We build and sell small assembly cells, and our customers keep asking for a benchtop robot that places, dispenses and inspects over a tray. We want our own three-axis ball-screw gantry for this.

1. Volume is 300 a year. Works cost should stay below 1,200 euros, without the control cabinet.
2. It serves a tray 250 mm front to back and 300 mm left to right, with parts up to 40 mm high on it. The tool lifts by 80 mm.
3. The tool weighs up to 3 kg. Our tools have four M4 clearance holes on a 25 mm square.
4. Speeds are 230 mm/s front to back, 150 mm/s across and 50 mm/s up and down, reached at 0.5 m/s².
5. The tool can press down on the work with 188 N anywhere over the tray, to seat parts.
6. It returns to a taught point within 0.05 mm.
7. At every position it stays within 800 mm width, 750 mm depth and 400 mm height. It weighs 16 kg at most, so that one fitter can lift it.
8. Duty is small batches: 100 km of travel a year on each axis with the full tool, and two years before wearing parts are changed.
9. The cell's cabinet supplies 24 V DC, 350 W, and holds all control. Cables must unplug at table level.
10. It works in a dry, guarded indoor cell at 5 to 40 °C. Whatever leads the cables must survive a 100 N push by hand.
11. It stands on the customer's flat table, which he drills to our pattern and can reach from below.

We have a general machine shop with turning, milling, grinding, welding and sheet metal work. Regular suppliers cast, mould, extrude, forge, plate and paint for us, and we buy from the usual catalogues of drive parts.

# The design

## What the tray and the tool ask

A tray of 250 x 300 mm with about 25 mm on each side for homing and approach needs 300 x 350 mm of travel. A lift of 80 mm with some clearance needs 100 mm.

Two load cases matter:

- **Moving.** Beam, column and tool come to about 12 kg. At 0.5 m/s² that takes 6 N plus friction.
- **Pressing.** 188 N pushes up on a tool that hangs in front of its guides. This case sizes the structure.

## Keeping the beam square and the column upright

| Choice | Taken | Rejected, and why |
|---|---|---|
| Front-to-back drive | A screw on each side, 468 mm apart | One screw and an idle rail: the far side hangs on the yaw stiffness of guide blocks with 32.4 mm of steel. 0.002 mm of give there becomes 0.03 mm across the span, more than half of the 0.05 mm allowed |
| Beam | Two profiles, each with a rail | One rail: pressing gives 188 N x 127 mm = 24 N m. A single block takes that on ball rows 12 mm apart, as a pair of forces of 2,000 N, four times what two rails see |
| Screw lead | 10 mm | 5 mm: 230 mm/s needs 2,760 rpm, where a stepper has little torque left. 20 mm: a full step grows to 0.1 mm |
| Motors | Open-loop steppers | Servos hold torque at speed and report lost position, but four of them don't suit the cost aim |

With two rails 48.5 mm apart, the 24 N m becomes a pair of forces of about 490 N, against a guide rating of 2.84 kN. The pitch is the carriage width of 48 mm plus 0.5 mm. Only the lower profile has a screw. The upper carriage is the same piece with its nut bore empty, which saves a part number.

The base modules stand 468 mm apart. That leaves 411 mm between their motor plates for a 48 mm carriage with 355 mm of travel. The beam module has 400 mm of stroke, so a stop bar ends its travel 1 mm beyond the useful range.

## One module, three lengths

All four driven axes share one design. A module is its stroke plus 143 mm long, without the motor: 443, 543 and 243 mm. The screw runs 50 mm above the profile's underside.

**Thrust.** 188 N x 10 mm / (2π x 0.9) = 0.33 N m. A NEMA 23 stepper of 1.2 N m holding torque gives this up to about 140 mm/s, and an estimated 110 N at 230 mm/s. Moving needs far less. At low speed its 1.0 N m makes a peak of about 560 N, which every thrust part must survive. The jaw coupling is rated 2.5 N m.

**Bearings.** A pair of angular contact bearings with a lock nut would be stiffer but dearer. There is one 608 at each end, each taking thrust one way. The peak is 560 / 1,370 = 0.41 of its static rating. Catalogues advise at most 0.25 for so small a bearing, which is 342 N, so the peak is too high. The drives, still set to the full 2.8 A, must be limited to less thrust before release. From 20 to 40 °C the beam's aluminium outgrows its screw by 480 mm x 12e-6 x 20 = 0.12 mm. A shim picked 0.1 to 0.15 mm thicker than the gap preloads both bearings to take up most of this.

**Alignment.** Bearing block, motor plate and end plate each sit on two 3 mm dowels in the profile, so no one has to align a screw by hand. The rail lies in a milled seat 12.05 mm wide.

**Guides.** Pressing at the tool face tips each base block with about 12 N m in the middle of the beam, and the nearer one with an estimated 15 to 17 near its ends. The short size 12 block bears only 13.7 N m, which would limit pressing there to about 160 N. So the base modules run on the long block, good for about 36 N m; beam and column have the short one. One carriage suits both, with screw holes at both pitches. The long block ends 2.7 mm behind it, so each end plate has a pocket 2.5 mm deep, and the carriage still meets the bearing first. At 560 N the 5.5 mm left there see at most 560 x 28.5 / (28 x 5.5² / 6) = 113 MPa.

## Joints that square themselves

Each upright is one angle with a ledge for each beam profile. A 1.5 mm lip behind the carriage squares it. The column plate has one lip under the lower carriage and one along the column. Slot nuts clamp; lips and ledges locate.

The column's lower end stays 49 mm above the table, over parts of 40 mm.

## Making 300 a year

| Pieces | Material | Process and what it asks |
|---|---|---|
| Five profiles, 40 x 20 mm | 6063-T6 | Extruded, sawn, milled, tapped; one section for all |
| Motor and end plates, bearing blocks, carriages, tie plate, tray arms | 6061-T6 | Milled, black anodised; bearing seat and locating face in one set-up |
| Uprights | 6061-T6 | Sawn from stock angle, milled; both ledges in one set-up |
| Column plate, beam stop | 6061-T6 | Milled, clear anodised |
| Chain brackets, tray, socket bracket | S355, 2.5 and 1.5 mm | Laser cut, bent, zinc plated; inside radii of 4 and 2.5 mm |
| Beam end cap | 5052-H32 | Laser cut, black anodised |

A gantry uses 2 x 427 + 2 x 527 + 227 = 2,135 mm of profile, or 640 m a year. That pays for an extrusion die. Casting dies for the plates would not pay at 300 to 1,500 pieces, so plates are milled.

We buy motors, couplings, 16 x 10 mm C7 screws with nuts, size 12 rails with blocks, bearings, switches, chains and connectors.

## Getting the wires to the table

Wires from the column run through a chain of 37 links along the beam, join the beam's own wires, and go down a second chain of 31 links beside the right base module. Combs in the chains' end pieces hold the cables, which lie free in between. Each module ends in its own eight-pin socket at table level: one beside the left module, three in the front wall of the chain tray. A phase draws 2.8 A through pins rated 5 A.

An inductive switch on each axis sees the ball nut's flange. The two base axes home separately, which squares the beam.

## Assembly and service

1. Slide the nuts into the slots, then fit rail and guide block.
2. On the bench, join carriage, screw, bearings and bearing block. Lower them onto the dowels, add the end plate and screw the carriage to its guide block.
3. Fit coupling, motor plate and motor. Clamp the motor's hub last.
4. Bolt both base modules to the table from below, then add the uprights, the socket bracket and the chain tray on its arms.
5. Set the beam module and the upper profile on their ledges, and add the tie plate.
6. Fit column plate and column, then chains and cables.

A motor comes off with four screws and one hub clamp; a base motor's leads must also be unsoldered at its socket. The motors and switches of beam and column unplug beside their modules.

## Check against the brief

The model doesn't have the column motor's brake yet, nor the ten-pin socket that it needs.

| Target | Verdict |
|---|---|
| Cost 1,200 euros | Not costed: quotes and shop hours for 300 a year have to be added up before release. Steppers, C7 screws, plain 608 bearings, and one extrusion serve it; the column's brake will add to it |
| Tray 250 x 300, lift 80 mm | Met: 300 x 355 x 100 mm |
| Parts 40 mm high | Met if the tray's floor is under 9 mm thick: 49 mm under the column |
| 3 kg tool, M4 on 25 mm | Hole pattern met, threads 12 mm deep; guides under full load to be tested |
| Speeds, 0.5 m/s² | To be tested; the beam takes 6 N plus friction, while its two motors give an estimated 2 x 110 N at 230 mm/s, and lifting takes about 3.5 kg x 10.3 m/s² = 36 N of 188 N |
| Press with 188 N anywhere | Met at the tool face. There the nearer base block sees an estimated 15 to 17 of its 36 N m near the ends of the beam. The column's short block sees 188 N x 21.5 mm = 4 of its 13.7 N m there, and 188 N x 71.5 mm = 13.4 with the force 50 mm ahead. That leaves no reserve: tools that reach so far need the long block on the column, and the buyer has yet to say how far his reach |
| Return within 0.05 mm | To be tested. A full step is 0.05 mm, and friction and load can shift a stepper by part of a step. From 20 to 40 °C the beam's screw also grows 355 mm x 11.5e-6 x 20 = 0.08 mm over its travel; how the controller corrects this has to be worked out |
| 800 x 750 x 400 mm | Met if the column's brake adds at most 52 mm of height: about 690 x 630 x 348 mm without it, with the chains' bends at the ends of travel |
| 16 kg | 12.4 kg specified; a sum of the pieces comes nearer 13.7 kg, which leaves 2.3 kg for the column's brake. To be weighed with it |
| 200 km before wear | To be tested; guide life on short blocks is estimated at 250 to 500 km |
| 24 V, 350 W, unplugs at the table | Met: about 200 W with all motors at rated thrust; four sockets |
| 5 to 40 °C | To be tested: the screws may get up to 0.02 mm of end play at 40 °C. At 5 °C the beam's screw is squeezed by 480 mm x 12e-6 x 15 = 0.09 mm more, and the bearing preload this gives must be calculated |
| 100 N push on cable carriers | To be tested on the chains. The chain tray holds by calculation, as its outer lip runs on without a gap. With a gap beside the inner lip, the flat floor alone would see 100 x 96 x 256 / 352 / (28 x 1.5² / 6) = 665 MPa where the lips change sides, and could yield before the table, 5.5 mm below, stops it. Now the bare floor in front of the outer lip sees the most, 100 x 37 x 315 / 352 / 10.5 = 315 MPa of 355. The brackets hold by calculation too: the worst, the column's, sees 100 x 83.5 / (31 x 2.5² / 6) = 260 MPa of its 355 |
| Customer's table | Met: six M4 nuts under each base module |

Weak spots that are still open:

- A stalled vertical motor at 560 N tips each base block with about 38 N m in the middle of the beam, and the nearer one with more near its ends. That overloads even the long blocks. With the force 50 mm ahead of the tool face, the column's short block would see 560 N x 71.5 mm = 40 of its 13.7 N m. So the column's drive current must be limited for pressing, to give about 188 N.
- The short guide blocks of beam and column limit life. All-day work would need long ones there too.
- **Missed:** without a brake, a 3 kg tool runs down when the motor is unplugged. In the cabinet, a relay must short the windings when the supply fails. Before release the column's motor must get a spring-applied brake, and its socket two more pins, as all eight are taken. The brake's size and torque, its lead's way through both chains and the socket have to be worked out.
- Screws and rails lie open, and no axis has a buffer or a limit switch at its far end. The controller must limit the travel, and the blow of a run into the far stop has to be worked out; buffers must be added if the bearings can't take it.
- At the left stop the tool carriage passes a base motor plate by 0.5 mm. A tool wider than the carriage needs a narrower range there.

design.py (build123d, millimetres) builds the pieces and their assembly, and ends with product, the parts list, where each made piece names the folder of its shop programs. Its other words: bodies: what moves as one, the first standing still; joins: how the copies of a body hold; joints: a tree, each at 0 in the pose drawn; loops: pins that close a linkage; couples: gears, screws, belts and cables; order: each copy with the way it comes from, and how far; show: about six seconds of the product at work; stands: false if it is held, hung or bolted down; mounted: what a wall, door or bench holds; carries: the load of its use; yearly: how many are made in a year; spec: the ratings, loads, sizes and flows of such a product; drives: what moves each axis; tools: tool points with their payload; harnesses: wires and cables with their ends, holds and runs, cut to length. Part 1 of 3:

FILE: design.py
"""Three-axis ball-screw gantry: two base modules (X), a twin-rail beam (Y) and an upright module (Z)."""
import math
from functools import cache

from build123d import *


# A module's own frame: x across, y along the screw from the motor's flange, z up from the profile's underside.
X_STROKE, Y_STROKE, Z_STROKE = 300, 400, 100
OVER_STROKE = 143  # a module's length beyond its stroke
AXIS_Z = 50  # height of the screw
PLATE_T = 8
LEAD_IN = 0.5
M3, M3_CLEAR, M3_SINK = 3, 3.4, 6
M4, M4_CLEAR, M4_SINK = 4, 4.5, 8
SINK_DEPTH, FLUSH_SINK = 5, 4  # the shallower one where the screw takes a slot nut
SLOT_GRIP = PLATE_T - FLUSH_SINK  # metal under such a screw's head
PITCH = {M3: 0.5, M4: 0.7}
CORE = {M3: 2.5, M4: 3.3}  # tap drills
RUN_OUT = 2  # drilled beyond a blind thread
DOWEL_D, DOWEL_L, DOWEL_SLIP = 3, 8, 3.02  # m6 pins, pressed half their length into the profile; what they locate slips on
DOWEL_DEPTH, DOWEL_PILOT, PILOT_DEPTH, DOWEL_LEAD = 4.5, 2.8, 5, 0.3
REGISTER = 1.5  # height of the lips that square one axis to the next

# Profile, with slots for ISO 4032 M4 nuts and for sprung slot nuts of the same section
PROFILE_W, PROFILE_H, PROFILE_R = 40, 20, 1
SLOT_X = 10
SLOT_MOUTH, SLOT_LIP, SLOT_W, SLOT_FLOOR, SLOT_RELIEF = 4.5, 2, 7.3, 5.4, 6.6
T_NUT_L, T_NUT_END, T_NUT_BALL = 11.5, 4, 3  # tightened to 2.5 kN (2 N m), it presses the lips with 87 MPa
VOID_W, VOID_H, VOID_Z, VOID_R = 8, 10, 8, 2
PORT_DEPTH = 12
PORTS = [(x, PROFILE_H / 2) for x in (-SLOT_X, SLOT_X)]
DOWEL_EDGE = 3.5
END_DOWELS = [(s * (PROFILE_W / 2 - DOWEL_EDGE), PROFILE_H - DOWEL_EDGE) for s in (-1, 1)]

# Miniature profile rail, size 12, with the short or the long block
RAIL_W, RAIL_H, RAIL_PITCH, RAIL_HOLE, RAIL_SINK = 12, 8, 25, 3.5, 4.5
RAIL_SEAT_W, RAIL_SEAT_DEPTH = 12.05, 1  # milled parallel to the profile's side
RAIL_Z = PROFILE_H - RAIL_SEAT_DEPTH
RAIL_OVER = 75  # a rail's length beyond the stroke, at most
RAIL_GAP = 1  # a rail ends at least so far short of the profile, so that the end plate seats on the profile alone
RAIL_START = {X_STROKE: 60, Y_STROKE: 60, Z_STROKE: 57}
TRACK_Z, TRACK_R = 5.2, 1.1
GUIDE_W, GUIDE_H, GUIDE_GAP, GUIDE_PLAY = 27, 13, 3, 0.1
SHORT, LONG = 21.7, 32.4  # length of a block's steel; the base modules have the long block
GUIDE_CAP, GUIDE_SEAL = 5, 1.5
SEAL_SCREWS = [(s * 7.5, RAIL_H + 2) for s in (-1, 1)]
SMALL_SCREW_D, SMALL_PITCH, SMALL_SCREW_L, SMALL_HEAD_D, SMALL_HEAD_H = 1.6, 0.35, 3, 3.2, 0.6
GUIDE_ACROSS, GUIDE_ALONG, GUIDE_THREAD = 20, {SHORT: 15, LONG: 20}, 3.5
LOOP_W, GUIDE_BALL, GUIDE_BALLS = 4.6, 2.1, {SHORT: 26, LONG: 35}  # each of the two ball loops

# Ball screw 16 x 10 with two starts, and its flanged nut
SCREW_D, LEAD, STARTS = 16, 10, 2
GROOVE_R, BALL_CIRCLE, GROOVE_START = 1.7, 16.5, -2
THREAD_OVER = 79  # the thread's length beyond the stroke
JOURNAL_D, DRIVE_END, FAR_END = 8, 22.5, 9.5
HUB_SEAT_D = 7.98  # the bearing slips over the coupling's seat
SHOULDER_D, SHOULDER_L = 11, 0.5
CLIP_GROOVE_D, CLIP_GROOVE_W, CLIP_T = 7.6, 0.9, 0.8  # DIN 471
NUT_D, NUT_BODY = 28, 32
NUT_TURNS, NUT_BALL, BALLS_A_TURN, RETURN_R, DEFLECTOR = 2, 3.175, 16, 11.9, 3.6  # each of the two ball circuits
FLANGE_D, FLANGE_FLATS, FLANGE_T, FLANGE_PCD = 48, 40, 10, 38
FLANGE_HOLES = [(FLANGE_PCD / 2 * math.cos(math.radians(a)), AXIS_Z + FLANGE_PCD / 2 * math.sin(math.radians(a))) for a in (0, 45, 135, 180, 225, 315)]
WIPER_T, WIPER_BORE, WIPER_LIP_D, WIPER_SCREW_R, WIPER_SCREW_TURN = 3, 16.4, 20, 12, 155
WIPERS = [(WIPER_T - FLANGE_T, 28), (NUT_BODY, 26)]  # y and diameter of their holders

# Ball bearing 608, its balls and shields counted to the outer ring
BEARING_D, BEARING_W, INNER_RING_D, BEARING_OUT = 22, 7, 12.5, 1.5  # it stands so far out of its plate
SEAT_DEPTH, SEAT_SHOULDER_D = BEARING_W - BEARING_OUT, 19
JOURNAL_GRIP = 0.008  # k5 journal
SHIM_D, SHIM_T = 14, 1  # DIN 988, picked 0.1 to 0.15 thicker than the gap: it preloads the two bearings with about 200 N

# Plates and bearing block
MOTOR_PLATE_W, MOTOR_PLATE_H, PLATE_R = 57, 79, 2
PLATE_LIFT = 0.5  # only the profile bears on the table
PILOT_SEAT_D, PILOT_SEAT_DEPTH, SHAFT_WAY = 38.15, 2.5, 20  # NEMA 23 pilot
END_PLATE_W, END_PLATE_H, END_POCKET = 41, 64, 2.5  # the pocket takes in the end of a long guide block
BLOCK_Y, BLOCK_FOOT, BLOCK_R = 43, 12, 3  # the wall's motor-side face; the foot reaches toward the motor
BLOCK_SCREW_Y = BLOCK_Y - 5  # within the middle third of the sole
BLOCK_DOWELS = [(x, BLOCK_Y + PLATE_T / 2) for x, _ in END_DOWELS]  # they take the screw's thrust
BEARING_Y = BLOCK_Y + PLATE_T + BEARING_OUT
SHOULDER_Y = BEARING_Y + SHIM_T

# Carriage; y from the face that takes the nut's flange
CARRIAGE_W, CARRIAGE_L, CARRIAGE_BOTTOM = 48, 65, 30
CARRIAGE_TOP = 71.5
GUIDE_TOP = RAIL_Z + GUIDE_H
GUIDE_Y, GUIDE_SINK = {SHORT: 47.5, LONG: 45}, 7.5  # both blocks use the same rear holes
GUIDE_SEAT_W = 27.4
NUT_SEAT_DEPTH, FLANGE_THREAD = 32.5, 12
SCREW_WAY = 18
TOOL_Y, TOOL_PITCH, TOOL_THREAD = 34, 25, 12
FLANK_PITCH, FLANK_THREAD = 10, 6


def grid(across, along, x=0, y=0):
    return [(x + i * across / 2, y + j * along / 2) for i, j in ((-1, -1), (1, -1), (1, 1), (-1, 1))]


TOOL_HOLES = grid(TOOL_PITCH, TOOL_PITCH, y=TOOL_Y)
GUIDE_HOLES = {steel: grid(GUIDE_ACROSS, GUIDE_ALONG[steel], y=GUIDE_Y[steel]) for steel in (SHORT, LONG)}
FLANK_HOLES = [(CARRIAGE_L / 2, AXIS_Z + s * FLANK_PITCH / 2) for s in (-1, 1)]

# Jaw coupling D20 x L25
COUPLING_Y, HUB_D, HUB_L, JAW_H, SPIDER_T = 14, 20, 9, 6.5, 7
COUPLING_L = 2 * HUB_L + SPIDER_T
ARM_W, SPIDER_CORE, SPIDER_HOLE, SPIDER_D = 5.5, 10, 6, 19.8
SPIDER_GRIP = 0.2  # the jaws squeeze each arm, which leaves no backlash
SLIT, CLAMP_X, CLAMP_SEAT = 1, 6.5, 4

# Stepper motor, NEMA 23; z along the shaft from the flange
MOTOR_W, MOTOR_L, MOTOR_FLANGE, FRONT_CAP, STACK = 57, 56, 5, 12, 31
REAR_CAP = MOTOR_L - FRONT_CAP - STACK
MOTOR_PITCH, MOTOR_HOLE, PILOT_D, PILOT_H, SHAFT_L = 47.14, 5, 38.1, 1.6, 21
MOTOR_FLAT, HOLLOW_R, EDGE_R = 38, 5, 2
TIE_SCREWS = grid(51, 31)
POLES, POLE_W, STATOR_BORE, SHOE_D, YOKE_D, COIL_T = 8, 6, 35, 38, 50, 3.5
ROTOR_TEETH, ROTOR_D, ROTOR_STACK, MAGNET_D = 50, 34.6, 14, 31
MOTOR_BEARING_D, MOTOR_BEARING_W, MOTOR_BEARINGS_Z = 22, 7, (-9, -53)  # 608
REAR_HOLE = 10
LEAD_Z, GROMMET_OUT = -46, 1
MOTOR_HOLES = grid(MOTOR_PITCH, MOTOR_PITCH, y=AXIS_Z)

# The gantry. *_AT: from a motor's flange to its carriage, as the robot stands.
SPAN = 468
X_AT, Y_AT, Z_AT = 172, 256, 152
HOME = 67  # the same at the motor end of the stroke
Y_TRAVEL = 355  # the part of the beam's stroke in which the column clears the base modules
STOP_Y = HOME + Y_TRAVEL + CARRIAGE_L + 1  # from here a stop bar reaches to the beam's end plate, behind the screw
STOP_W, STOP_H, STOP_NOSE_H, STOP_NOSE_L, STOP_RELIEF, STOP_SCREW = 7.5, 14, 20, 10, 1.5, 16
BEAM_Y = X_AT + CARRIAGE_L - PLATE_T  # back of the beam's profiles
BEAM_Z = 103
BEAM_PITCH = CARRIAGE_W + 0.5  # the two carriages don't touch
UPPER_Z = BEAM_Z + BEAM_PITCH
BEAM_MID = (BEAM_Z + UPPER_Z) / 2
BEAM_TOP = UPPER_Z + PROFILE_W / 2
Y_MOTOR_X, Z_MOTOR_Z = 276, 292
BEAM_END = Y_MOTOR_X - PLATE_T
COLUMN_X = Y_MOTOR_X - Y_AT - TOOL_Y
COLUMN_PLATE_T, COLUMN_PLATE_H, COLUMN_SCREW_PITCH = 8.5, 130, 114
COLUMN_LIP_W, COLUMN_LEDGE = 3, -(BEAM_PITCH + CARRIAGE_W) / 2  # one lip lies against the column, one under the lower carriage
COLUMN_SINK = REGISTER + COLUMN_PLATE_T - SLOT_GRIP
COLUMN_Y = BEAM_Y - CARRIAGE_TOP - COLUMN_PLATE_T
COLUMN_FRONT_HOLES = [p for s in (-1, 1) for p in grid(TOOL_PITCH, TOOL_PITCH, y=s * BEAM_PITCH / 2)]
COLUMN_BACK_HOLES = grid(2 * SLOT_X, COLUMN_SCREW_PITCH)
# An upright is one angle, drawn in its carriage's frame: a foot, and a post with a ledge for each profile of the beam.
UPRIGHT_W, FOOT_Y, FOOT_TOP = 45, 4, 77.5
POST_Y, POST_T, POST_TOP = BEAM_Y - X_AT, 12, 169
POST_BACK = POST_Y + POST_T
LOWER_LEDGE, UPPER_LEDGE = BEAM_Z - PROFILE_W / 2, UPPER_Z - PROFILE_W / 2
LOWER_REACH, UPPER_REACH, UPPER_LEDGE_H = 6, 3, 7
UPRIGHT_SINK, UPRIGHT_THREAD = 6, 8
UPRIGHT_HOLES = [p for z in (BEAM_Z, UPPER_Z) for p in grid(TOOL_PITCH, 2 * SLOT_X, y=z)]
UPRIGHT_CLIP_X = 15
TIE_H = 44
TIE_HOLES = grid(TOOL_PITCH, BEAM_PITCH - 2 * SLOT_X)
CAP_T = 2
SPARE_PITCH, SPARES = 8.2, {"X2": (-1, 19, 4), "Z": (1, 189.9, 6)}  # nuts for the user's fittings: side, first place, count
TABLE_NUTS = [(x, y) for x in (-SLOT_X, SLOT_X) for y in (45, 220, 395)]  # under each base module, for M4 screws through the table

# Energy chains, 15 x 20 inside
CHAIN_PITCH, CHAIN_H, CHAIN_W, CHAIN_IN, CHAIN_BAR, BAR_L = 20, 19, 27, 20, 2, 11
NOSE_R, PIVOT_D, CHAIN_PLAY, CHAIN_BEND = 9, 6, 0.1, 45
NOTCH_L, NOTCH_H, NOTCH_DEPTH = 6, 1, 0.6  # in each wall, at the end of the inner crossbar
FIXED_END_L, FIXED_END_SCREW, MOVING_END_L, MOVING_END_SCREW, END_SLOPE = 27, 19, 31, 24, 15
Y_CHAIN_Y = BEAM_Y - PROFILE_H / 2
Y_CHAIN_FIXED, Y_CHAIN_MOVING, Y_CHAIN_SEAT = 243, COLUMN_X - MOVING_END_SCREW, 283
X_CHAIN_X, X_CHAIN_FIXED, X_CHAIN_MOVING = 291.5, 119, BEAM_Y + 38
DROOP = 0.35  # share of the upper run's slope that is left, link by link, toward the moving end
COMB_AT, COMB_BAR, COMB_L, COMB_T = 4, 3, 10, 4.8  # each end piece has a comb, to whose teeth the cables are tied
TOOTH_PITCH, TOOTH_W, TOOTH_HEAD_W, TOOTH_HEAD_L = 5, 2.5, 3.5, 1.5

# Sheet pieces
TRAY_T, BRACKET_T, CORNER_R = 1.5, 2.5, 2
BEND_R = {TRAY_T: 2.5, BRACKET_T: 4}  # S355 takes 1.5 thicknesses
COLUMN_BRACKET_L = Y_CHAIN_Y + CHAIN_W / 2 - COLUMN_Y
COLUMN_BRACKET_LEG, COLUMN_BRACKET_SCREW = 19, 12
COLUMN_LEG_HOLES = [(y, COLUMN_BRACKET_SCREW) for y in (-SLOT_X, SLOT_X)]
CABLE_TIE_AT, CABLE_TIE_PITCH = (46, 12), 8
BEAM_BRACKET_L, BEAM_BRACKET_W, BEAM_BRACKET_LEG = X_CHAIN_X + CHAIN_W / 2 - BEAM_END, 48, 38
BEAM_LEG_HOLES = [(0, PROFILE_W / 2 + x) for x, _ in PORTS]
TRAY_Z, TRAY_END, TRAY_FLOOR, LIP_H = 5.5, 480, 28, 9.5
LIPS = [(-1, 144, 333), (1, 85, TRAY_END)]  # side, from, to
TRAY_X = X_CHAIN_X - SPAN / 2
PANEL_Y, PANEL_TOP, PANEL_MARGIN, APRON_END = 28, 31.5, 12, 60
SOCKETS_X, SOCKET_Z, SOCKET_HOLE = (48, 77, 106), 20.5, 16.2  # GX16
TRAY_ARM_L, TRAY_ARM_W, TRAY_ARM_H, TRAY_ARM_T, TRAY_ARM_PITCH = 48, 24, 18, 4, 12
TRAY_ARMS_Y, EAR_X, EAR_SCREW_X = (48, 400), 31, 37

# Home switches lie beside the rail and see the flat of the ball nut's flange, from 4 mm before HOME to the hard stop.
# Their metal case shields the coil at its sides, and its face stands 2 mm above the rail.
SWITCH_L, SWITCH_W, SWITCH_H, SWITCH_HEAD, SWITCH_GAP = 19, 7.8, 6, 8, 1
SWITCH_Y, SWITCH_SCREW = HOME - FLANGE_T, 14  # the rail's side keeps it from turning
SWITCH_SIDE = {"X1": 1, "X2": 1, "Y": -1, "Z": -1}
RING_D, RING_HOLE, RING_T, RING_NECK, BARREL_D, BARREL_L = 8, 4.3, 0.75, 6.2, 3.3, 4.8  # earth terminals
TOOTHED_T, TOOTHED_ROOT, TEETH = 1.25, 6, 11  # DIN 6798 A washers under them, as tightened
BAND_T, BAND_W, BAND_REACH = 1.2, 10, 8  # nylon P-clips

# GX16 panel socket
GX_RING = 7  # pins on the circle
GX_MID = 1  # pins in the middle, 0 or 1
GX_PC = 7.6  # pins' circle
GX_PIND = 1  # pin diameter
GX_THREAD = 16  # thread, pitch 1 mm
GX_FRONT = 11.5  # from the panel's back to the front end
GX_FLANGE = 19  # flange diameter
GX_FT = 2.5  # flange thickness
GX_REAR = 16  # diameter behind the flange
GX_BACK = 7.5  # from the panel's back to the insert's end
GX_CUP = 4.5  # length of the solder cups
GX_L = 23.5  # length overall
GX_INSIDE = 13.2  # bore for the plug
GX_NUT = 18  # nut across flats
GX_NUTT = 2  # nut thickness
GX_PANEL = 2  # the nut is drawn on a panel so thick
GX_PINS = [(pin.position.X, pin.position.Y) for pin in PolarLocations(GX_PC / 2, GX_RING, 90 + 180 / GX_RING)] + [(0, 0)]

# Standard fasteners; all screws but the earth screws and those on plastics are set with medium threadlocker.
CAP_HEAD = {M3: (5.5, 3, 2.5), M4: (7, 4, 3)}  # ISO 4762: diameter, height, key
BUTTON_HEAD = {M3: (5.7, 1.65, 2), M4: (7.6, 2.2, 2.5)}  # ISO 7380
HEX_NUT = {M3: (5.5, 2.4), M4: (7, 3.2)}  # ISO 4032: across flats, height
COLLAR = {M3: (6.9, 0.6), M4: (9.4, 0.8)}  # ISO 7380-2: diameter, height
LOCK_NUT_H = 4  # ISO 10511 M3
CAP_SCREWS = {
    "Rail screw": (M3, 10), "Carriage screw": (M3, 35), "Clamp screw": (M3, 10), "Flange screw": (M4, 20),
    "Block screw": (M4, 10), "End plate screw": (M4, 12), "Motor plate screw": (M4, 12), "Motor screw": (M4, 12),
    "Adapter screw": (M4, 16), "Upright screw": (M4, 12), "Tie plate screw": (M4, 10), "Column plate screw": (M4, 12),
    "Column screw": (M4, 10), "Arm screw": (M4, 10), "Bracket screw": (M4, 8), "Beam bracket screw": (M4, 10),
    "Stop screw": (M4, 20),
}
BUTTON_SCREWS = {"Tray screw": (M3, 6), "End cap screw": (M4, 10), "Switch screw": (M4, 12), "Earth screw": (M4, 8)}
COLLAR_SCREWS = {"Moving end screw": (M3, 12), "Tray end screw": (M4, 6), "Beam end screw": (M4, 8), "Clip screw": (M4, 8)}  # these bear on nylon
CLINCH_D, CLINCH_H, CLINCH_HOLE, CLINCH_SHANK = 7.9, 2, 5.4, 0.9  # self-clinching M4 nut

STANDING = (Align.CENTER, Align.CENTER, Align.MIN)
HANGING = (Align.CENTER, Align.CENTER, Align.MAX)
LYING = (Align.CENTER, Align.MIN, Align.MIN)
ON_EDGE = (Align.CENTER, Align.MIN)
CORNER = (Align.MIN, Align.MIN)
OUTWARD, TO_MOTOR, FLIPPED = Rot(-90, 0, 0), Rot(90, 0, 0), Rot(180, 0, 0)


def across(y):
    """The plane across a module at y: its x is the module's x, its y the height; it faces the motor."""
    return Plane.XZ.offset(-y)


def beyond(y):
    """The same plane seen from the far end, with its x reversed."""
    return Plane((0, y, 0), (-1, 0, 0), (0, 1, 0))


def on(plane, points):
    return [plane.location * Pos(*p) for p in points]


def blind_thread(d, depth):
    with BuildPart() as hole:
        Cylinder(d / 2, depth, align=HANGING)
        Cylinder(CORE[d] / 2, depth + RUN_OUT, align=HANGING)
    return hole.part


def dowel_hole(d):
    with BuildPart() as hole:
        Cylinder(d / 2, DOWEL_DEPTH, align=HANGING)
        Cylinder(DOWEL_PILOT / 2, PILOT_DEPTH, align=HANGING)
        Cone(d / 2, d / 2 + DOWEL_LEAD, DOWEL_LEAD, align=HANGING)
    return hole.part


def bearing_seat():
    """H7 seat of a 608, whose outer ring slides in against the shoulder."""
    with BuildPart() as seat:
        Cylinder(BEARING_D / 2, SEAT_DEPTH, align=HANGING)
        Cylinder(SEAT_SHOULDER_D / 2, PLATE_T, align=HANGING)
        Cone(BEARING_D / 2, BEARING_D / 2 + LEAD_IN, LEAD_IN, align=HANGING)
    return seat.part


def rail_holes(stroke):
    return [RAIL_START[stroke] + RAIL_PITCH * (k + 0.5) for k in range((stroke + RAIL_OVER) // RAIL_PITCH)]


def far_face(stroke):
    return stroke + OVER_STROKE - PLATE_T


def rail_length(stroke):
    return min(stroke + RAIL_OVER, far_face(stroke) - RAIL_GAP - RAIL_START[stroke])


# ---------------------------------------------------------------- made pieces of a module

@cache
def profile_section():
    mouths = [Location((x, z, 0), turn) for x in (-SLOT_X, SLOT_X) for z, turn in ((0, 0), (PROFILE_H, 180))]
    mouths += [Location((s * PROFILE_W / 2, PROFILE_H / 2, 0), s * 90) for s in (-1, 1)]
    with BuildSketch() as slot:
        Rectangle(SLOT_MOUTH, SLOT_RELIEF, align=ON_EDGE)
        with Locations((0, SLOT_LIP)):
            RectangleRounded(SLOT_W, SLOT_FLOOR - SLOT_LIP, 0.2, align=ON_EDGE)
        fillet(slot.vertices().group_by(Axis.Y)[-1], 0.5)
    with BuildSketch() as section:
        RectangleRounded(PROFILE_W, PROFILE_H, PROFILE_R, align=ON_EDGE)
        with Locations(*mouths):
            add(slot.sketch, mode=Mode.SUBTRACT)
        with Locations(*PORTS):
            Circle(CORE[M4] / 2, mode=Mode.SUBTRACT)
        with Locations((0, VOID_Z)):
            RectangleRounded(VOID_W, VOID_H, VOID_R, mode=Mode.SUBTRACT)
    return section.sketch


def dowel_mouths(stroke):
    """For the bearing block, the motor plate and the end plate in turn; z points out of the profile."""
    return [*on(Plane.XY.offset(PROFILE_H), BLOCK_DOWELS), *on(across(PLATE_T), END_DOWELS), *on(beyond(far_face(stroke)), END_DOWELS)]


def profile(stroke, driven=True):
    dowel = dowel_hole(DOWEL_D)
    with BuildPart() as bar:
        extrude(across(PLATE_T) * profile_section(), far_face(stroke) - PLATE_T, dir=(0, 1, 0))
        with Locations(*on(across(PLATE_T), PORTS), *on(across(far_face(stroke) - PORT_DEPTH), PORTS)):
            Cylinder(M4 / 2, PORT_DEPTH, align=HANGING, mode=Mode.SUBTRACT)
        with Locations((0, 0, RAIL_Z)):  # seat of the size 12 rail
            Box(RAIL_SEAT_W, far_face(stroke), RAIL_SEAT_DEPTH, align=LYING, mode=Mode.SUBTRACT)
        with Locations(*[(0, y, PROFILE_H) for y in rail_holes(stroke)]):  # tapped through into the void
            Hole(M3 / 2, PROFILE_H - VOID_Z)
        if driven:
            with Locations(*dowel_mouths(stroke)):
                add(dowel, mode=Mode.SUBTRACT)
    return bar.part


def make_base_profile():
    return profile(X_STROKE)


def make_beam_profile():
    return profile(Y_STROKE)


def make_upper_beam_profile():
    return profile(Y_STROKE, driven=False)


def make_column_profile():
    return profile(Z_STROKE)


def make_motor_plate():
    dowel = dowel_hole(DOWEL_SLIP)
    with BuildPart() as plate:
        with BuildSketch(across(PLATE_T)):
            with Locations((0, PLATE_LIFT)):
                RectangleRounded(MOTOR_PLATE_W, MOTOR_PLATE_H - PLATE_LIFT, PLATE_R, align=ON_EDGE)
        extrude(amount=PLATE_T)
        with Locations(*on(across(0), [(0, AXIS_Z)])):
            CounterBoreHole(SHAFT_WAY / 2, PILOT_SEAT_D / 2, PILOT_SEAT_DEPTH)
        chamfer(plate.edges().filter_by(GeomType.CIRCLE).group_by(Axis.Y)[0].sort_by(SortBy.RADIUS)[-1], LEAD_IN)
        with Locations(*on(across(0), MOTOR_HOLES)):  # NEMA 23
            Hole(M4 / 2)
        with Locations(*on(across(0), PORTS)):
            CounterBoreHole(M4_CLEAR / 2, M4_SINK / 2, SINK_DEPTH)
        with Locations(*on(beyond(PLATE_T), END_DOWELS)):
            add(dowel, mode=Mode.SUBTRACT)
    return plate.part


def make_end_plate():
    seat, dowel = bearing_seat(), dowel_hole(DOWEL_SLIP)
    with BuildPart() as plate:
        with BuildSketch(across(PLATE_T)):
            with Locations((0, PLATE_LIFT)):
                RectangleRounded(END_PLATE_W, END_PLATE_H - PLATE_LIFT, PLATE_R, align=ON_EDGE)
        extrude(amount=PLATE_T)
        with Locations(*on(across(0), [(0, AXIS_Z)])):
            add(seat, mode=Mode.SUBTRACT)
        with BuildSketch(across(0)):
            with Locations((0, RAIL_Z + (GUIDE_GAP + GUIDE_H) / 2)):
                RectangleRounded(GUIDE_W + 1, GUIDE_H - GUIDE_GAP + 1, PLATE_R)
        extrude(amount=-END_POCKET, mode=Mode.SUBTRACT)
        with Locations(*on(across(0), END_DOWELS)):
            add(dowel, mode=Mode.SUBTRACT)
        with Locations(*on(beyond(PLATE_T), PORTS)):
            CounterBoreHole(M4_CLEAR / 2, M4_SINK / 2, SINK_DEPTH)
    return plate.part


def make_bearing_block():
    seat, dowel = bearing_seat(), dowel_hole(DOWEL_SLIP)
    with BuildPart() as block:
        with BuildSketch(across(BLOCK_Y + PLATE_T)) as wall:
            with Locations((0, PROFILE_H)):
                Rectangle(PROFILE_W, END_PLATE_H - PROFILE_H, align=ON_EDGE)
            fillet(wall.vertices().group_by(Axis.Y)[-1], BLOCK_R)
        extrude(amount=PLATE_T)
        with Locations((0, BLOCK_Y - BLOCK_FOOT, PROFILE_H)):
            Box(PROFILE_W, BLOCK_FOOT, PLATE_T, align=LYING)
        with Locations(*on(beyond(BLOCK_Y + PLATE_T), [(0, AXIS_Z)])):
            add(seat, mode=Mode.SUBTRACT)
        with Locations(*[(x, BLOCK_SCREW_Y, PROFILE_H + PLATE_T) for x in (-SLOT_X, SLOT_X)]):
            CounterBoreHole(M4_CLEAR / 2, M4_SINK / 2, FLUSH_SINK)
        with Locations(*[Pos(x, y, PROFILE_H) * FLIPPED for x, y in BLOCK_DOWELS]):
            add(dowel, mode=Mode.SUBTRACT)
    return block.part


def make_carriage():
    flange_thread, flank_thread, tool_thread = blind_thread(M4, FLANGE_THREAD), blind_thread(M3, FLANK_THREAD), blind_thread(M4, TOOL_THREAD)
    with BuildPart() as carriage:
        with Locations((0, 0, CARRIAGE_BOTTOM)):
            Box(CARRIAGE_W, CARRIAGE_L, CARRIAGE_TOP - CARRIAGE_BOTTOM, align=LYING)
        with Locations((0, CARRIAGE_L / 2, GUIDE_TOP)):  # seat of the guide block
            Box(GUIDE_SEAT_W, CARRIAGE_L, GUIDE_H, align=HANGING, mode=Mode.SUBTRACT)
        with Locations(*on(across(0), [(0, AXIS_Z)])):  # H7 seat of the ball nut
            CounterBoreHole(SCREW_WAY / 2, NUT_D / 2, NUT_SEAT_DEPTH)
        chamfer(carriage.edges().filter_by(GeomType.CIRCLE).sort_by(Axis.Y)[0], LEAD_IN)
        with Locations(*on(across(0), FLANGE_HOLES)):
            add(flange_thread, mode=Mode.SUBTRACT)
        with Locations(*on(Plane.XY.offset(CARRIAGE_TOP), {*GUIDE_HOLES[SHORT], *GUIDE_HOLES[LONG]})):
            CounterBoreHole(M3_CLEAR / 2, M3_SINK / 2, GUIDE_SINK)
        with Locations(*on(Plane.XY.offset(CARRIAGE_TOP), TOOL_HOLES)):
            add(tool_thread, mode=Mode.SUBTRACT)
        with Locations(*[Pos(s * CARRIAGE_W / 2, y, z) * Rot(0, s * 90, 0) for s in (-1, 1) for y, z in FLANK_HOLES]):
            add(flank_thread, mode=Mode.SUBTRACT)
    return carriage.part


# ---------------------------------------------------------------- plates that join the modules

def make_upright():
    clip_thread = blind_thread(M4, UPRIGHT_THREAD)
    with BuildPart() as angle:
        with BuildSketch(Plane.YZ):
            for front, top in ((FOOT_Y, FOOT_TOP), (POST_Y - LOWER_REACH, LOWER_LEDGE), (POST_Y, POST_TOP)):
                with Locations((front, CARRIAGE_TOP)):
                    Rectangle(POST_BACK - front, top - CARRIAGE_TOP, align=CORNER)
            with Locations((POST_Y, UPPER_LEDGE)):
                Rectangle(UPPER_REACH, UPPER_LEDGE_H, align=Align.MAX)
            with Locations((POST_BACK, CARRIAGE_TOP)):  # the lip behind the carriage
                Rectangle(POST_BACK - CARRIAGE_L, REGISTER, align=Align.MAX)
        extrude(amount=UPRIGHT_W / 2, both=True)
        with Locations(*on(Plane.XY.offset(FOOT_TOP), TOOL_HOLES)):
            Hole(M4_CLEAR / 2)
        with Locations(*on(beyond(POST_BACK), UPRIGHT_HOLES)):
            CounterBoreHole(M4_CLEAR / 2, M4_SINK / 2, UPRIGHT_SINK)
        with Locations(*on(beyond(POST_BACK), [(-UPRIGHT_CLIP_X, BEAM_MID)])):
            add(clip_thread, mode=Mode.SUBTRACT)
    return angle.part


def make_beam_stop():
    """y from the face that the carriage meets, z from the profile's top."""
    with BuildPart() as stop:
        with BuildSketch(Plane.YZ):
            Rectangle(far_face(Y_STROKE) - STOP_Y, STOP_H, align=CORNER)
            Rectangle(STOP_NOSE_L, STOP_NOSE_H, align=CORNER)
            Rectangle(STOP_RELIEF, GUIDE_H, align=CORNER, mode=Mode.SUBTRACT)  # clears the guide block's seal
        extrude(amount=STOP_W / 2, both=True)
        with Locations((0, STOP_SCREW)):
            Hole(M4_CLEAR / 2)
    return stop.part


def make_tie_plate():
    with BuildPart() as plate:
        with BuildSketch():
            RectangleRounded(UPRIGHT_W, TIE_H, PLATE_R)
        extrude(amount=PLATE_T)
        with Locations(*on(Plane.XY.offset(PLATE_T), TIE_HOLES)):
            CounterBoreHole(M4_CLEAR / 2, M4_SINK / 2, FLUSH_SINK)
    return plate.part


def make_column_plate():
    with BuildPart() as plate:
        with Locations((COLUMN_LIP_W / 2, -COLUMN_PLATE_H / 2)):
            Box(PROFILE_W + COLUMN_LIP_W, COLUMN_PLATE_H, COLUMN_PLATE_T, align=LYING)
            Box(PROFILE_W + COLUMN_LIP_W, COLUMN_PLATE_H / 2 + COLUMN_LEDGE, REGISTER, align=(Align.CENTER, Align.MIN, Align.MAX))
        with Locations(((PROFILE_W + COLUMN_LIP_W) / 2, 0, COLUMN_PLATE_T)):
            Box(COLUMN_LIP_W, COLUMN_PLATE_H, REGISTER, align=STANDING)
        with Locations(*on(Plane.XY.offset(COLUMN_PLATE_T), COLUMN_FRONT_HOLES)):
            CounterBoreHole(M4_CLEAR / 2, M4_SINK / 2, SINK_DEPTH)
        with Locations(*on(Plane.XY.offset(-REGISTER).reverse(), COLUMN_BACK_HOLES)):
            CounterBoreHole(M4_CLEAR / 2, M4_SINK / 2, COLUMN_SINK)
    return plate.part


def make_tray_arm():
    with BuildPart() as arm:
        with BuildSketch(Plane.XZ):
            Rectangle(TRAY_ARM_L, TRAY_Z, align=CORNER)
            Rectangle(TRAY_ARM_T, TRAY_ARM_H, align=CORNER)
        extrude(amount=TRAY_ARM_W / 2, both=True)
        with Locations(*on(Plane.YZ, [(s * TRAY_ARM_PITCH / 2, PROFILE_H / 2) for s in (-1, 1)])):
            Hole(M4_CLEAR / 2)
        with Locations(*[(EAR_SCREW_X - PROFILE_W / 2, s * TRAY_ARM_PITCH / 2) for s in (-1, 1)]):
            Hole(M3 / 2)
    return arm.part


# ---------------------------------------------------------------- sheet pieces

def bent(plane, foot, leg, width, thickness):
    """A sheet angle: its heel at the plane's origin, foot along x, leg along y, and width each way by half."""
    with BuildPart() as angle:
        with BuildSketch(plane):
            RectangleRounded(3 * foot, 3 * leg, BEND_R[thickness] + thickness, align=CORNER)
            with Locations((thickness, thickness)):
                RectangleRounded(3 * foot, 3 * leg, BEND_R[thickness], align=CORNER, mode=Mode.SUBTRACT)
            Rectangle(foot, leg, align=CORNER, mode=Mode.INTERSECT)
        extrude(amount=width / 2, both=True)
    return angle.part


def make_beam_end_cap():
    with BuildPart() as cap:
        with BuildSketch():
            RectangleRounded(PROFILE_W, PROFILE_H, PROFILE_R, align=ON_EDGE)
            with Locations(*PORTS):
                Circle(M4_CLEAR / 2, mode=Mode.SUBTRACT)
        extrude(amount=CAP_T)
    return cap.part


def make_column_chain_bracket():
    angle = bent(Plane.XZ, COLUMN_BRACKET_L, COLUMN_BRACKET_LEG, PROFILE_W, BRACKET_T)
    with BuildPart() as bracket:
        add(angle)
        fillet(bracket.edges().filter_by(Axis.X).group_by(Axis.Z)[-1] + bracket.edges().filter_by(Axis.Z).group_by(Axis.X)[-1], CORNER_R)
        with Locations(*on(Plane.YZ, COLUMN_LEG_HOLES)):
            Hole(M4_CLEAR / 2)
        with Locations((Y_CHAIN_Y - COLUMN_Y, 0)):
            Hole(M3_CLEAR / 2)
        with Locations(CABLE_TIE_AT), GridLocations(0, CABLE_TIE_PITCH, 1, 2):
            Hole(M3_CLEAR / 2)
    return bracket.part


BEAM_BRACKET_HOLE = (X_CHAIN_X - BEAM_END, Y_CHAIN_Y - X_CHAIN_MOVING + MOVING_END_SCREW)


def make_beam_chain_bracket():
    angle = bent(Plane.XZ, BEAM_BRACKET_L, BEAM_BRACKET_LEG, PROFILE_H, BRACKET_T)
    with BuildPart() as bracket:
        add(angle)
        with Locations((BEAM_BRACKET_L, PROFILE_H / 2)):  # the shelf widens under the chain's end
            Box(CHAIN_W, BEAM_BRACKET_W, BRACKET_T, align=(Align.MAX, Align.MAX, Align.MIN))
        fillet(bracket.edges().filter_by(Axis.X).group_by(Axis.Z)[-1] + bracket.edges().filter_by(Axis.Z).group_by(Axis.X)[-1], CORNER_R)
        with Locations(*on(Plane.YZ, BEAM_LEG_HOLES)):
            Hole(M4_CLEAR / 2)
        with Locations(BEAM_BRACKET_HOLE):
            Hole(M3_CLEAR / 2)
    return bracket.part


BEND_OUT = BEND_R[TRAY_T] + TRAY_T
PANEL_X = SOCKETS_X[0] - PANEL_MARGIN


def ear_holes(arms):
    return [(EAR_SCREW_X, y + s * TRAY_ARM_PITCH / 2) for y in arms for s in (-1, 1)]


def socket_panel(sockets, height, thickness):
    """An apron that lies so high above the table, with an upturned wall for GX16 sockets."""
    right = sockets[-1] + PANEL_MARGIN
    wall = bent(Plane(((PANEL_X + right) / 2, PANEL_Y, 0), (0, 1, 0), (1, 0, 0)), APRON_END - PANEL_Y, PANEL_TOP - height, right - PANEL_X, thickness)
    with BuildPart() as panel:
        add(wall)
        fillet(panel.edges().filter_by(Axis.Y).group_by(Axis.Z)[-1], CORNER_R)
        with Locations(*on(across(PANEL_Y), [(x, SOCKET_Z - height) for x in sockets])):
            Hole(SOCKET_HOLE / 2)
    return panel.part


HEEL_HOLES = [(y, PROFILE_H / 2) for _, y in ear_holes(TRAY_ARMS_Y[:1])]


def make_socket_bracket():
    apron = socket_panel(SOCKETS_X[:1], 0, BRACKET_T)
    heel = bent(Plane((PROFILE_W / 2, TRAY_ARMS_Y[0], 0), (1, 0, 0), (0, -1, 0)), PANEL_X - PROFILE_W / 2, TRAY_ARM_H, TRAY_ARM_W, BRACKET_T)
    with BuildPart() as bracket:
        add([apron, heel])
        with Locations(*on(Plane.YZ, HEEL_HOLES)):
            Hole(M4_CLEAR / 2)
    return bracket.part


def make_chain_tray():
    apron = socket_panel(SOCKETS_X, TRAY_Z, TRAY_T)
    lips = [bent(Plane((TRAY_X + side * (TRAY_FLOOR / 2 + BEND_OUT), (a + b) / 2, 0), (-side, 0, 0), (0, side, 0)), BEND_OUT, LIP_H, b - a, TRAY_T) for side, a, b in LIPS]
    with BuildPart() as tray:
        with BuildSketch():
            with Locations((TRAY_X, APRON_END)):
                Rectangle(TRAY_FLOOR, TRAY_END - APRON_END, align=ON_EDGE)
            with Locations(*[(EAR_X, y) for y in TRAY_ARMS_Y]):
                Rectangle(TRAY_X - EAR_X, TRAY_ARM_W, align=(Align.MIN, Align.CENTER))
        extrude(amount=TRAY_T)
        add([apron, *lips])
        fillet(tray.edges().filter_by(Axis.X).filter_by_position(Axis.Z, LIP_H - 0.1, LIP_H + 0.1), CORNER_R)
        with Locations(*ear_holes(TRAY_ARMS_Y)):
            Hole(M3_CLEAR / 2)
        with Locations((TRAY_X, X_CHAIN_FIXED - FIXED_END_SCREW)):
            Hole(CLINCH_HOLE / 2)
    return tray.part


# ---------------------------------------------------------------- bought: guides, ball screws, bearings

def rail_section():
    with BuildSketch() as section:
        Rectangle(RAIL_W, RAIL_H, align=ON_EDGE)
        chamfer(section.vertices().group_by(Axis.Y)[-1], 0.4)
        with Locations((-RAIL_W / 2, TRACK_Z), (RAIL_W / 2, TRACK_Z)):
            Circle(TRACK_R, mode=Mode.SUBTRACT)
    return section.sketch


def make_rail(stroke):
    section = across(RAIL_START[stroke]) * rail_section()
    with BuildPart() as rail:
        extrude(section, rail_length(stroke), dir=(0, 1, 0))
        with Locations(*[(0, y, RAIL_H) for y in rail_holes(stroke)]):
            CounterBoreHole(RAIL_HOLE / 2, M3_SINK / 2, RAIL_SINK)
    return rail.part


def guide_section(inset):
    with BuildSketch() as section:
        with Locations((0, GUIDE_GAP)):
            RectangleRounded(GUIDE_W - 2 * inset, GUIDE_H - GUIDE_GAP - inset, 0.5 + inset, align=ON_EDGE)
        Rectangle(RAIL_W + 2 * GUIDE_PLAY, RAIL_H + GUIDE_PLAY, align=ON_EDGE, mode=Mode.SUBTRACT)
    return section.sketch


def ball_loop(steel):
    """Along the rail's track, round through one cap, back through the block and round through the other."""
    with BuildSketch(Plane.XY.offset(TRACK_Z)) as loop:
        with Locations(((RAIL_W + LOOP_W) / 2, 0)):
            SlotCenterToCenter(steel, LOOP_W, rotation=90)
    return loop.sketch.wire()


def guide_races(steel):
    path = ball_loop(steel)
    with BuildPart() as races:
        with BuildSketch(Plane(path @ 0, z_dir=path % 0)):
            Circle(TRACK_R)
        sweep(path=path)
        mirror(about=Plane.YZ)
    return races.part


def make_guide_balls(steel=SHORT):
    path = ball_loop(steel)
    with BuildPart() as balls:
        with Locations(*[path @ (k / GUIDE_BALLS[steel]) for k in range(GUIDE_BALLS[steel])]):
            Sphere(GUIDE_BALL / 2)
        mirror(about=Plane.YZ)
    return balls.part


def make_guide_block(steel=SHORT):
    section, races = Plane.XZ * guide_section(0), guide_races(steel)
    with BuildPart() as block:
        extrude(section, steel / 2, both=True)
        add(races, mode=Mode.SUBTRACT)
        with Locations(*on(Plane.XY.offset(GUIDE_H), grid(GUIDE_ACROSS, GUIDE_ALONG[steel]))):
            Hole(M3 / 2, GUIDE_THREAD)
    return block.part


def make_guide_caps(steel=SHORT):
    section, races, screws = across(-steel / 2) * guide_section(0.3), guide_races(steel), make_guide_screws(steel)
    with BuildPart() as caps:
        extrude(section, GUIDE_CAP, dir=(0, -1, 0))
        add([races, screws], mode=Mode.SUBTRACT)
        mirror(about=Plane.XZ)
    return caps.part


def make_guide_seals(steel=SHORT):
    back = -steel / 2 - GUIDE_CAP
    section = across(back) * guide_section(0.4)
    with BuildPart() as seals:
        extrude(section, GUIDE_SEAL, dir=(0, -1, 0))
        with Locations(*on(across(back), SEAL_SCREWS)):
            Hole(SMALL_SCREW_D / 2)
        mirror(about=Plane.XZ)
    return seals.part


def small_screws(spots):
    """A bought unit's own cross-recessed screws."""
    with BuildPart() as screw:
        Cylinder(SMALL_HEAD_D / 2, SMALL_HEAD_H, align=STANDING)
        fillet(screw.edges().sort_by(Axis.Z)[-1], SMALL_HEAD_H / 2)
        Cylinder(SMALL_SCREW_D / 2, SMALL_SCREW_L, align=HANGING)
        with BuildSketch(Plane.XY.offset(SMALL_HEAD_H)):
            Rectangle(1.8, 0.4)
            Rectangle(0.4, 1.8)
        extrude(amount=-SMALL_HEAD_H / 2, mode=Mode.SUBTRACT)
    with BuildPart() as screws:
        with Locations(*spots):
            add(screw.part)
    return screws.part


GUIDE_ENDS = {steel: steel / 2 + GUIDE_CAP + GUIDE_SEAL for steel in (SHORT, LONG)}
GUIDE_SCREWS_AT = {steel: on(across(-end), SEAL_SCREWS) + on(beyond(end), SEAL_SCREWS) for steel, end in GUIDE_ENDS.items()}
WIPER_SCREWS_AT = [across(-FLANGE_T).location * Pos(0, AXIS_Z) * at for at in PolarLocations(WIPER_SCREW_R, 2, WIPER_SCREW_TURN)]


def make_guide_screws(steel=SHORT):
    return small_screws(GUIDE_SCREWS_AT[steel])


def ball_groove():
    """One turn of a ball track."""
    path = Helix(LEAD, LEAD, BALL_CIRCLE / 2)
    with BuildPart() as groove:
        with BuildSketch(Plane(path @ 0, (1, 0, 0), (0, 1, 0))):
            Circle(GROOVE_R)
        sweep(path=path, is_frenet=True)
    return groove.part


def make_ball_screw(stroke):
    """Along z from the shoulder at the driven end."""
    groove, step, length = ball_groove(), LEAD / STARTS, stroke + THREAD_OVER
    far = length + 2 * SHOULDER_L
    with BuildPart() as screw:
        with Locations((0, 0, -DRIVE_END)):
            Cylinder(HUB_SEAT_D / 2, DRIVE_END + far + FAR_END, align=STANDING)
        chamfer(screw.edges().filter_by(GeomType.CIRCLE), LEAD_IN)
        with Locations((0, 0, far + BEARING_W)):
            Cylinder(JOURNAL_D / 2, far + SHIM_T + 2 * BEARING_W, align=HANGING)
        with BuildSketch(Plane.XY.offset(far + BEARING_W)):
            Circle(JOURNAL_D)
            Circle(CLIP_GROOVE_D / 2, mode=Mode.SUBTRACT)
        extrude(amount=CLIP_GROOVE_W, mode=Mode.SUBTRACT)
        Cylinder(SHOULDER_D / 2, far, align=STANDING)
        with Locations((0, 0, SHOULDER_L)):
            Cylinder(SCREW_D / 2, length, align=STANDING)
        with Locations(*[(0, 0, GROOVE_START + k * step) for k in range(-1, round(length / step) + 1)]):
            add(groove, mode=Mode.SUBTRACT)
    return screw.part


CIRCUIT_L = NUT_TURNS * LEAD
CIRCUITS = [Pos(0, 0, AXIS_Z) * Rot(-90, 0, 360 * k / STARTS) for k in range(STARTS)]


def make_nut_balls():
    track = Helix(LEAD, CIRCUIT_L, BALL_CIRCLE / 2)
    loaded, returning = NUT_TURNS * BALLS_A_TURN, int(CIRCUIT_L / NUT_BALL)
    centres = [track @ ((k + 0.5) / loaded) for k in range(loaded)] + [(RETURN_R, 0, CIRCUIT_L * (k + 0.5) / returning) for k in range(returning)]
    with BuildPart() as balls:
        with Locations(*CIRCUITS), Locations(*centres):
            Sphere(NUT_BALL / 2)
    return balls.part


def make_ball_nut():
    groove = ball_groove()
    with BuildPart() as nut:
        with BuildSketch(across(0)):
            with Locations((0, AXIS_Z)):
                Circle(FLANGE_D / 2)
                Rectangle(FLANGE_D, FLANGE_FLATS, mode=Mode.INTERSECT)
        extrude(amount=FLANGE_T)
        chamfer(nut.edges().group_by(Axis.Y)[0], LEAD_IN)
        with Locations(*on(across(0), [(0, AXIS_Z)])):
            Cylinder(NUT_D / 2 - 0.01, NUT_BODY, align=HANGING)  # g6
            chamfer(nut.edges().group_by(Axis.Y)[-1], LEAD_IN)
            Hole(WIPER_BORE / 2)
        with Locations(*on(across(0), FLANGE_HOLES)):
            Cylinder(M4_CLEAR / 2, FLANGE_T, align=STANDING, mode=Mode.SUBTRACT)
        for y, d in WIPERS:
            with Locations(*on(across(y), [(0, AXIS_Z)])):
                Cylinder(d / 2, WIPER_T, align=STANDING, mode=Mode.SUBTRACT)
        with Locations(Pos(0, -FLANGE_T / 2, AXIS_Z) * Rot(0, -112.5, 0) * Pos(0, 0, FLANGE_D / 2)):  # grease port
            Hole(2.5, 6)
        for circuit in CIRCUITS:
            with Locations(circuit):
                with Locations(*[(0, 0, k * LEAD) for k in range(NUT_TURNS)]):
                    add(groove, mode=Mode.SUBTRACT)
                with Locations((RETURN_R, 0, 0)):  # return hole
                    Cylinder(GROOVE_R, CIRCUIT_L, align=STANDING, mode=Mode.SUBTRACT)
                with Locations(*[((BALL_CIRCLE / 2 + RETURN_R) / 2, 0, z) for z in (0, CIRCUIT_L)]):  # the balls cross over here
                    Box(2 * DEFLECTOR, DEFLECTOR, DEFLECTOR, mode=Mode.SUBTRACT)
    return nut.part


def make_wiper_holders():
    screws = make_wiper_screws()
    with BuildPart() as holders:
        for y, d in WIPERS:
            with Locations(*on(across(y), [(0, AXIS_Z)])):
                Cylinder(d / 2, WIPER_T, align=STANDING)
                Hole(WIPER_LIP_D / 2)
        add(screws, mode=Mode.SUBTRACT)
    return holders.part


def make_nut_wipers():
    with BuildPart() as wipers:
        with BuildSketch(*[across(y) for y, _ in WIPERS]):
            with Locations((0, AXIS_Z)):
                Circle(WIPER_LIP_D / 2)
                Circle(WIPER_BORE / 2, mode=Mode.SUBTRACT)
        extrude(amount=WIPER_T)
    return wipers.part


def make_wiper_screws():
    return small_screws(WIPER_SCREWS_AT)


def make_shim():
    with BuildPart() as shim:
        Cylinder(SHIM_D / 2, SHIM_T, align=STANDING)
        Hole(JOURNAL_D / 2 + 0.03)
    return shim.part


def make_dowel():
    with BuildPart() as pin:
        Cylinder(DOWEL_D / 2, DOWEL_L, align=STANDING)
        chamfer(pin.edges().filter_by(GeomType.CIRCLE), DOWEL_LEAD)
    return pin.part


def make_bearing_outer_ring():
    with BuildPart() as ring:
        Cylinder(BEARING_D / 2, BEARING_W, align=STANDING)
        chamfer(ring.edges().filter_by(GeomType.CIRCLE), 0.3)
        Hole(INNER_RING_D / 2 + 0.03)
        with Locations((0, 0, 0), (0, 0, BEARING_W)):  # the shields lie below the faces
            Cylinder(SEAT_SHOULDER_D / 2, 0.6, mode=Mode.SUBTRACT)
    return ring.part


def make_bearing_inner_ring():
    with BuildPart() as ring:
        Cylinder(INNER_RING_D / 2, BEARING_W, align=STANDING)
        Hole((JOURNAL_D - JOURNAL_GRIP) / 2)
    return ring.part


def make_circlip():
    seat, lug, band, gap = CLIP_GROOVE_D / 2, 3.2, 1.5, 1.8  # DIN 471, 8 x 0.8
    with BuildPart() as ring:
        with BuildSketch():
            with Locations((0, 0.2 * band)):
                Circle(seat + 0.8 * band)
            Rectangle(gap + 4.8, seat + lug, align=(Align.CENTER, Align.MAX))
            Circle(seat + lug, mode=Mode.INTERSECT)
            Circle(seat, mode=Mode.SUBTRACT)
            Rectangle(gap, seat + 2 * lug, align=(Align.CENTER, Align.MAX), mode=Mode.SUBTRACT)
            with Locations((-2.1, -5.4), (2.1, -5.4)):
                Circle(0.6, mode=Mode.SUBTRACT)
        extrude(amount=CLIP_T)
    return ring.part


# ---------------------------------------------------------------- bought: jaw coupling

def spider_outline(reach, arm):
    with BuildSketch() as outline:
        Rectangle(reach, arm, rotation=45)
        Rectangle(reach, arm, rotation=-45)
        Rectangle(SPIDER_CORE, SPIDER_CORE)
    return outline.sketch


def make_coupling_hub():
    gaps = Plane.XY.offset(HUB_L) * spider_outline(2 * HUB_D, ARM_W)
    with BuildPart() as hub:
        Cylinder(HUB_D / 2, HUB_L + JAW_H, align=STANDING)
        Hole(JOURNAL_D / 2)
        chamfer(hub.edges().group_by(Axis.Z)[0], LEAD_IN)
        extrude(gaps, JAW_H, mode=Mode.SUBTRACT)
        with Locations((HUB_D / 2, 0, HUB_L), (-HUB_D / 2, 0, HUB_L)):  # room for the other hub's jaws
            Box(HUB_D / math.sqrt(2), HUB_D / math.sqrt(2), JAW_H, rotation=(0, 0, 45), align=STANDING, mode=Mode.SUBTRACT)
        with Locations((HUB_D / 2, 0, 0)):
            Box(HUB_D, SLIT, HUB_L, align=STANDING, mode=Mode.SUBTRACT)
        with Locations(*on(across(0), [(CLAMP_X, HUB_L / 2)])):
            Hole(M3 / 2)
            Cylinder(M3_CLEAR / 2, HUB_D, align=STANDING, mode=Mode.SUBTRACT)
        with Locations(*on(across(-CLAMP_SEAT), [(CLAMP_X, HUB_L / 2)])):
            Cylinder(M3_SINK / 2, HUB_D, align=STANDING, mode=Mode.SUBTRACT)
    return hub.part


def make_spider():
    outline = spider_outline(math.sqrt(SPIDER_D**2 - ARM_W**2), ARM_W + SPIDER_GRIP)
    with BuildPart() as spider:
        with BuildSketch():
            add(outline, rotation=45)
            Circle(SPIDER_HOLE / 2, mode=Mode.SUBTRACT)
        extrude(amount=SPIDER_T)
    return spider.part

# ---------------------------------------------------------------- bought: stepper motor

def motor_outline():
    with BuildSketch() as outline:
        Rectangle(MOTOR_W, MOTOR_FLAT)
        Rectangle(MOTOR_FLAT, MOTOR_W)
        corners = outline.vertices().sort_by_distance((0, 0, 0))
        fillet(corners[4:], EDGE_R)
        fillet(outline.vertices().sort_by_distance((0, 0, 0))[:4], HOLLOW_R)
        with Locations(*TIE_SCREWS):
            Circle(M3 / 2, mode=Mode.SUBTRACT)
    return outline.sketch


def coil_room(z):
    with BuildSketch(Plane.XY.offset(z)) as room:
        Circle(YOKE_D / 2 + 0.5)
        Circle(MOTOR_BEARING_D / 2 + 2.5, mode=Mode.SUBTRACT)
    return room.sketch


def make_motor_front_cap():
    outline, room = motor_outline(), coil_room(-FRONT_CAP)
    with BuildPart() as cap:
        with BuildSketch():
            RectangleRounded(MOTOR_W, MOTOR_W, 4)
            with GridLocations(MOTOR_PITCH, MOTOR_PITCH, 2, 2):
                Circle(MOTOR_HOLE / 2, mode=Mode.SUBTRACT)
        extrude(amount=-MOTOR_FLANGE)
        extrude(outline, -FRONT_CAP)
        Cylinder(PILOT_D / 2, PILOT_H, align=STANDING)
        extrude(room, FRONT_CAP - MOTOR_FLANGE, mode=Mode.SUBTRACT)
        with Locations(Pos(0, 0, MOTOR_BEARINGS_Z[0]) * Rot(180, 0, 0)):
            CounterBoreHole(REAR_HOLE / 2, MOTOR_BEARING_D / 2, MOTOR_BEARING_W)
        with Locations(*TIE_SCREWS):  # the heads' seats break through the flange's sides
            CounterBoreHole(M3 / 2, 3.6, 3)
    return cap.part


def make_motor_rear_cap():
    outline, room = Plane.XY.offset(-MOTOR_L) * motor_outline(), coil_room(REAR_CAP - MOTOR_L)
    with BuildPart() as cap:
        extrude(outline, REAR_CAP)
        chamfer(cap.faces().sort_by(Axis.Z)[0].outer_wire().edges(), 0.7)
        extrude(room, -9, mode=Mode.SUBTRACT)
        with Locations((0, 0, MOTOR_BEARINGS_Z[1])):
            CounterBoreHole(REAR_HOLE / 2, MOTOR_BEARING_D / 2, 0.5)
        with Locations((0, MOTOR_W / 2, LEAD_Z)):  # window of the leads' grommet
            Box(10, 8, 6, mode=Mode.SUBTRACT)
    return cap.part


def make_motor_stator():
    outline = motor_outline()
    with BuildSketch() as slots:
        Circle(YOKE_D / 2)
        Circle(SHOE_D / 2, mode=Mode.SUBTRACT)
        with PolarLocations(YOKE_D / 2, POLES):
            Rectangle(YOKE_D / 2, POLE_W, mode=Mode.SUBTRACT)
        with PolarLocations(SHOE_D / 2, POLES, 180 / POLES):
            Rectangle(4, 2)
        Circle(STATOR_BORE / 2)
        for k in range(-2, 3):  # six teeth on each pole
            with PolarLocations(STATOR_BORE / 2, POLES, k * 360 / ROTOR_TEETH):
                Rectangle(1.4, 1.1)
    with BuildPart() as stator:
        with BuildSketch(Plane.XY.offset(-FRONT_CAP)):
            add(outline)
            add(slots.sketch, mode=Mode.SUBTRACT)
        extrude(amount=-STACK)
    return stator.part


def make_motor_windings():
    with BuildPart() as coil:
        with BuildSketch(Plane.YZ):
            RectangleRounded(POLE_W + 2 * COIL_T, STACK + 2 * COIL_T, COIL_T)
            Rectangle(POLE_W, STACK, mode=Mode.SUBTRACT)
        extrude(amount=4.5)
    with BuildPart() as windings:
        with Locations((0, 0, -FRONT_CAP - STACK / 2)):
            with PolarLocations(SHOE_D / 2 + 0.2, POLES):
                add(coil.part)
    return windings.part


def make_motor_board():
    with BuildPart() as board:
        with BuildSketch(Plane.XY.offset(-FRONT_CAP - STACK - COIL_T)):
            Circle(YOKE_D / 2 - 0.6)
            Circle(STATOR_BORE / 2, mode=Mode.SUBTRACT)
        extrude(amount=-1)
    return board.part


def make_motor_rotor():
    with BuildPart() as rotor:
        with Locations((0, 0, SHAFT_L)):
            Cylinder(JOURNAL_D / 2, SHAFT_L + MOTOR_L - 1, align=HANGING)
        chamfer(rotor.edges().filter_by(GeomType.CIRCLE), LEAD_IN)
        with Locations((0, JOURNAL_D - 0.5, SHAFT_L)):  # the shaft's flat
            Box(JOURNAL_D, JOURNAL_D, 15, align=HANGING, mode=Mode.SUBTRACT)
        with Locations((0, 0, -FRONT_CAP - STACK / 2)):
            Cylinder(MAGNET_D / 2, STACK - 2 * ROTOR_STACK)
        for z, turn in ((-FRONT_CAP - ROTOR_STACK, 0), (-FRONT_CAP - STACK, 180 / ROTOR_TEETH)):
            with BuildSketch(Plane.XY.offset(z)):
                Circle(ROTOR_D / 2)
                with PolarLocations(ROTOR_D / 2, ROTOR_TEETH, turn):
                    Rectangle(2, 1.2, mode=Mode.SUBTRACT)
            extrude(amount=ROTOR_STACK)
    return rotor.part


def make_motor_bearings():
    with BuildPart() as bearings:
        with BuildSketch(*[Plane.XY.offset(z) for z in MOTOR_BEARINGS_Z]):
            Circle(MOTOR_BEARING_D / 2)
            Circle(JOURNAL_D / 2 + 0.02, mode=Mode.SUBTRACT)
        extrude(amount=MOTOR_BEARING_W)
    return bearings.part


def make_motor_wave_washer():
    with BuildPart() as washer:
        with BuildSketch(Plane.XY.offset(MOTOR_BEARINGS_Z[1])):
            Circle(MOTOR_BEARING_D / 2 - 0.2)
            Circle(MOTOR_BEARING_D / 2 - 3, mode=Mode.SUBTRACT)
        extrude(amount=-0.5)
    return washer.part


def make_motor_tie_screws():
    with BuildPart() as screws:
        with Locations(*on(Plane.XY.offset(-3), TIE_SCREWS)):
            Cylinder(2.75, 2.4, align=STANDING)
            Cylinder(M3 / 2, MOTOR_L - 4, align=HANGING)
    return screws.part


def make_motor_grommet():
    with BuildPart() as grommet:
        with Locations((0, MOTOR_W / 2 + GROMMET_OUT, LEAD_Z)):
            Box(10, 4, 6, align=(Align.CENTER, Align.MAX, Align.CENTER))
        chamfer(grommet.edges().group_by(Axis.Y)[-1], 0.6)
    return grommet.part


# ---------------------------------------------------------------- bought: energy chain

CHAIN_TOP = CHAIN_H / 2
HORN = CHAIN_TOP * math.tan(math.radians(CHAIN_BEND / 2)) + 3 * CHAIN_PLAY  # the walls' corners meet at the full bend
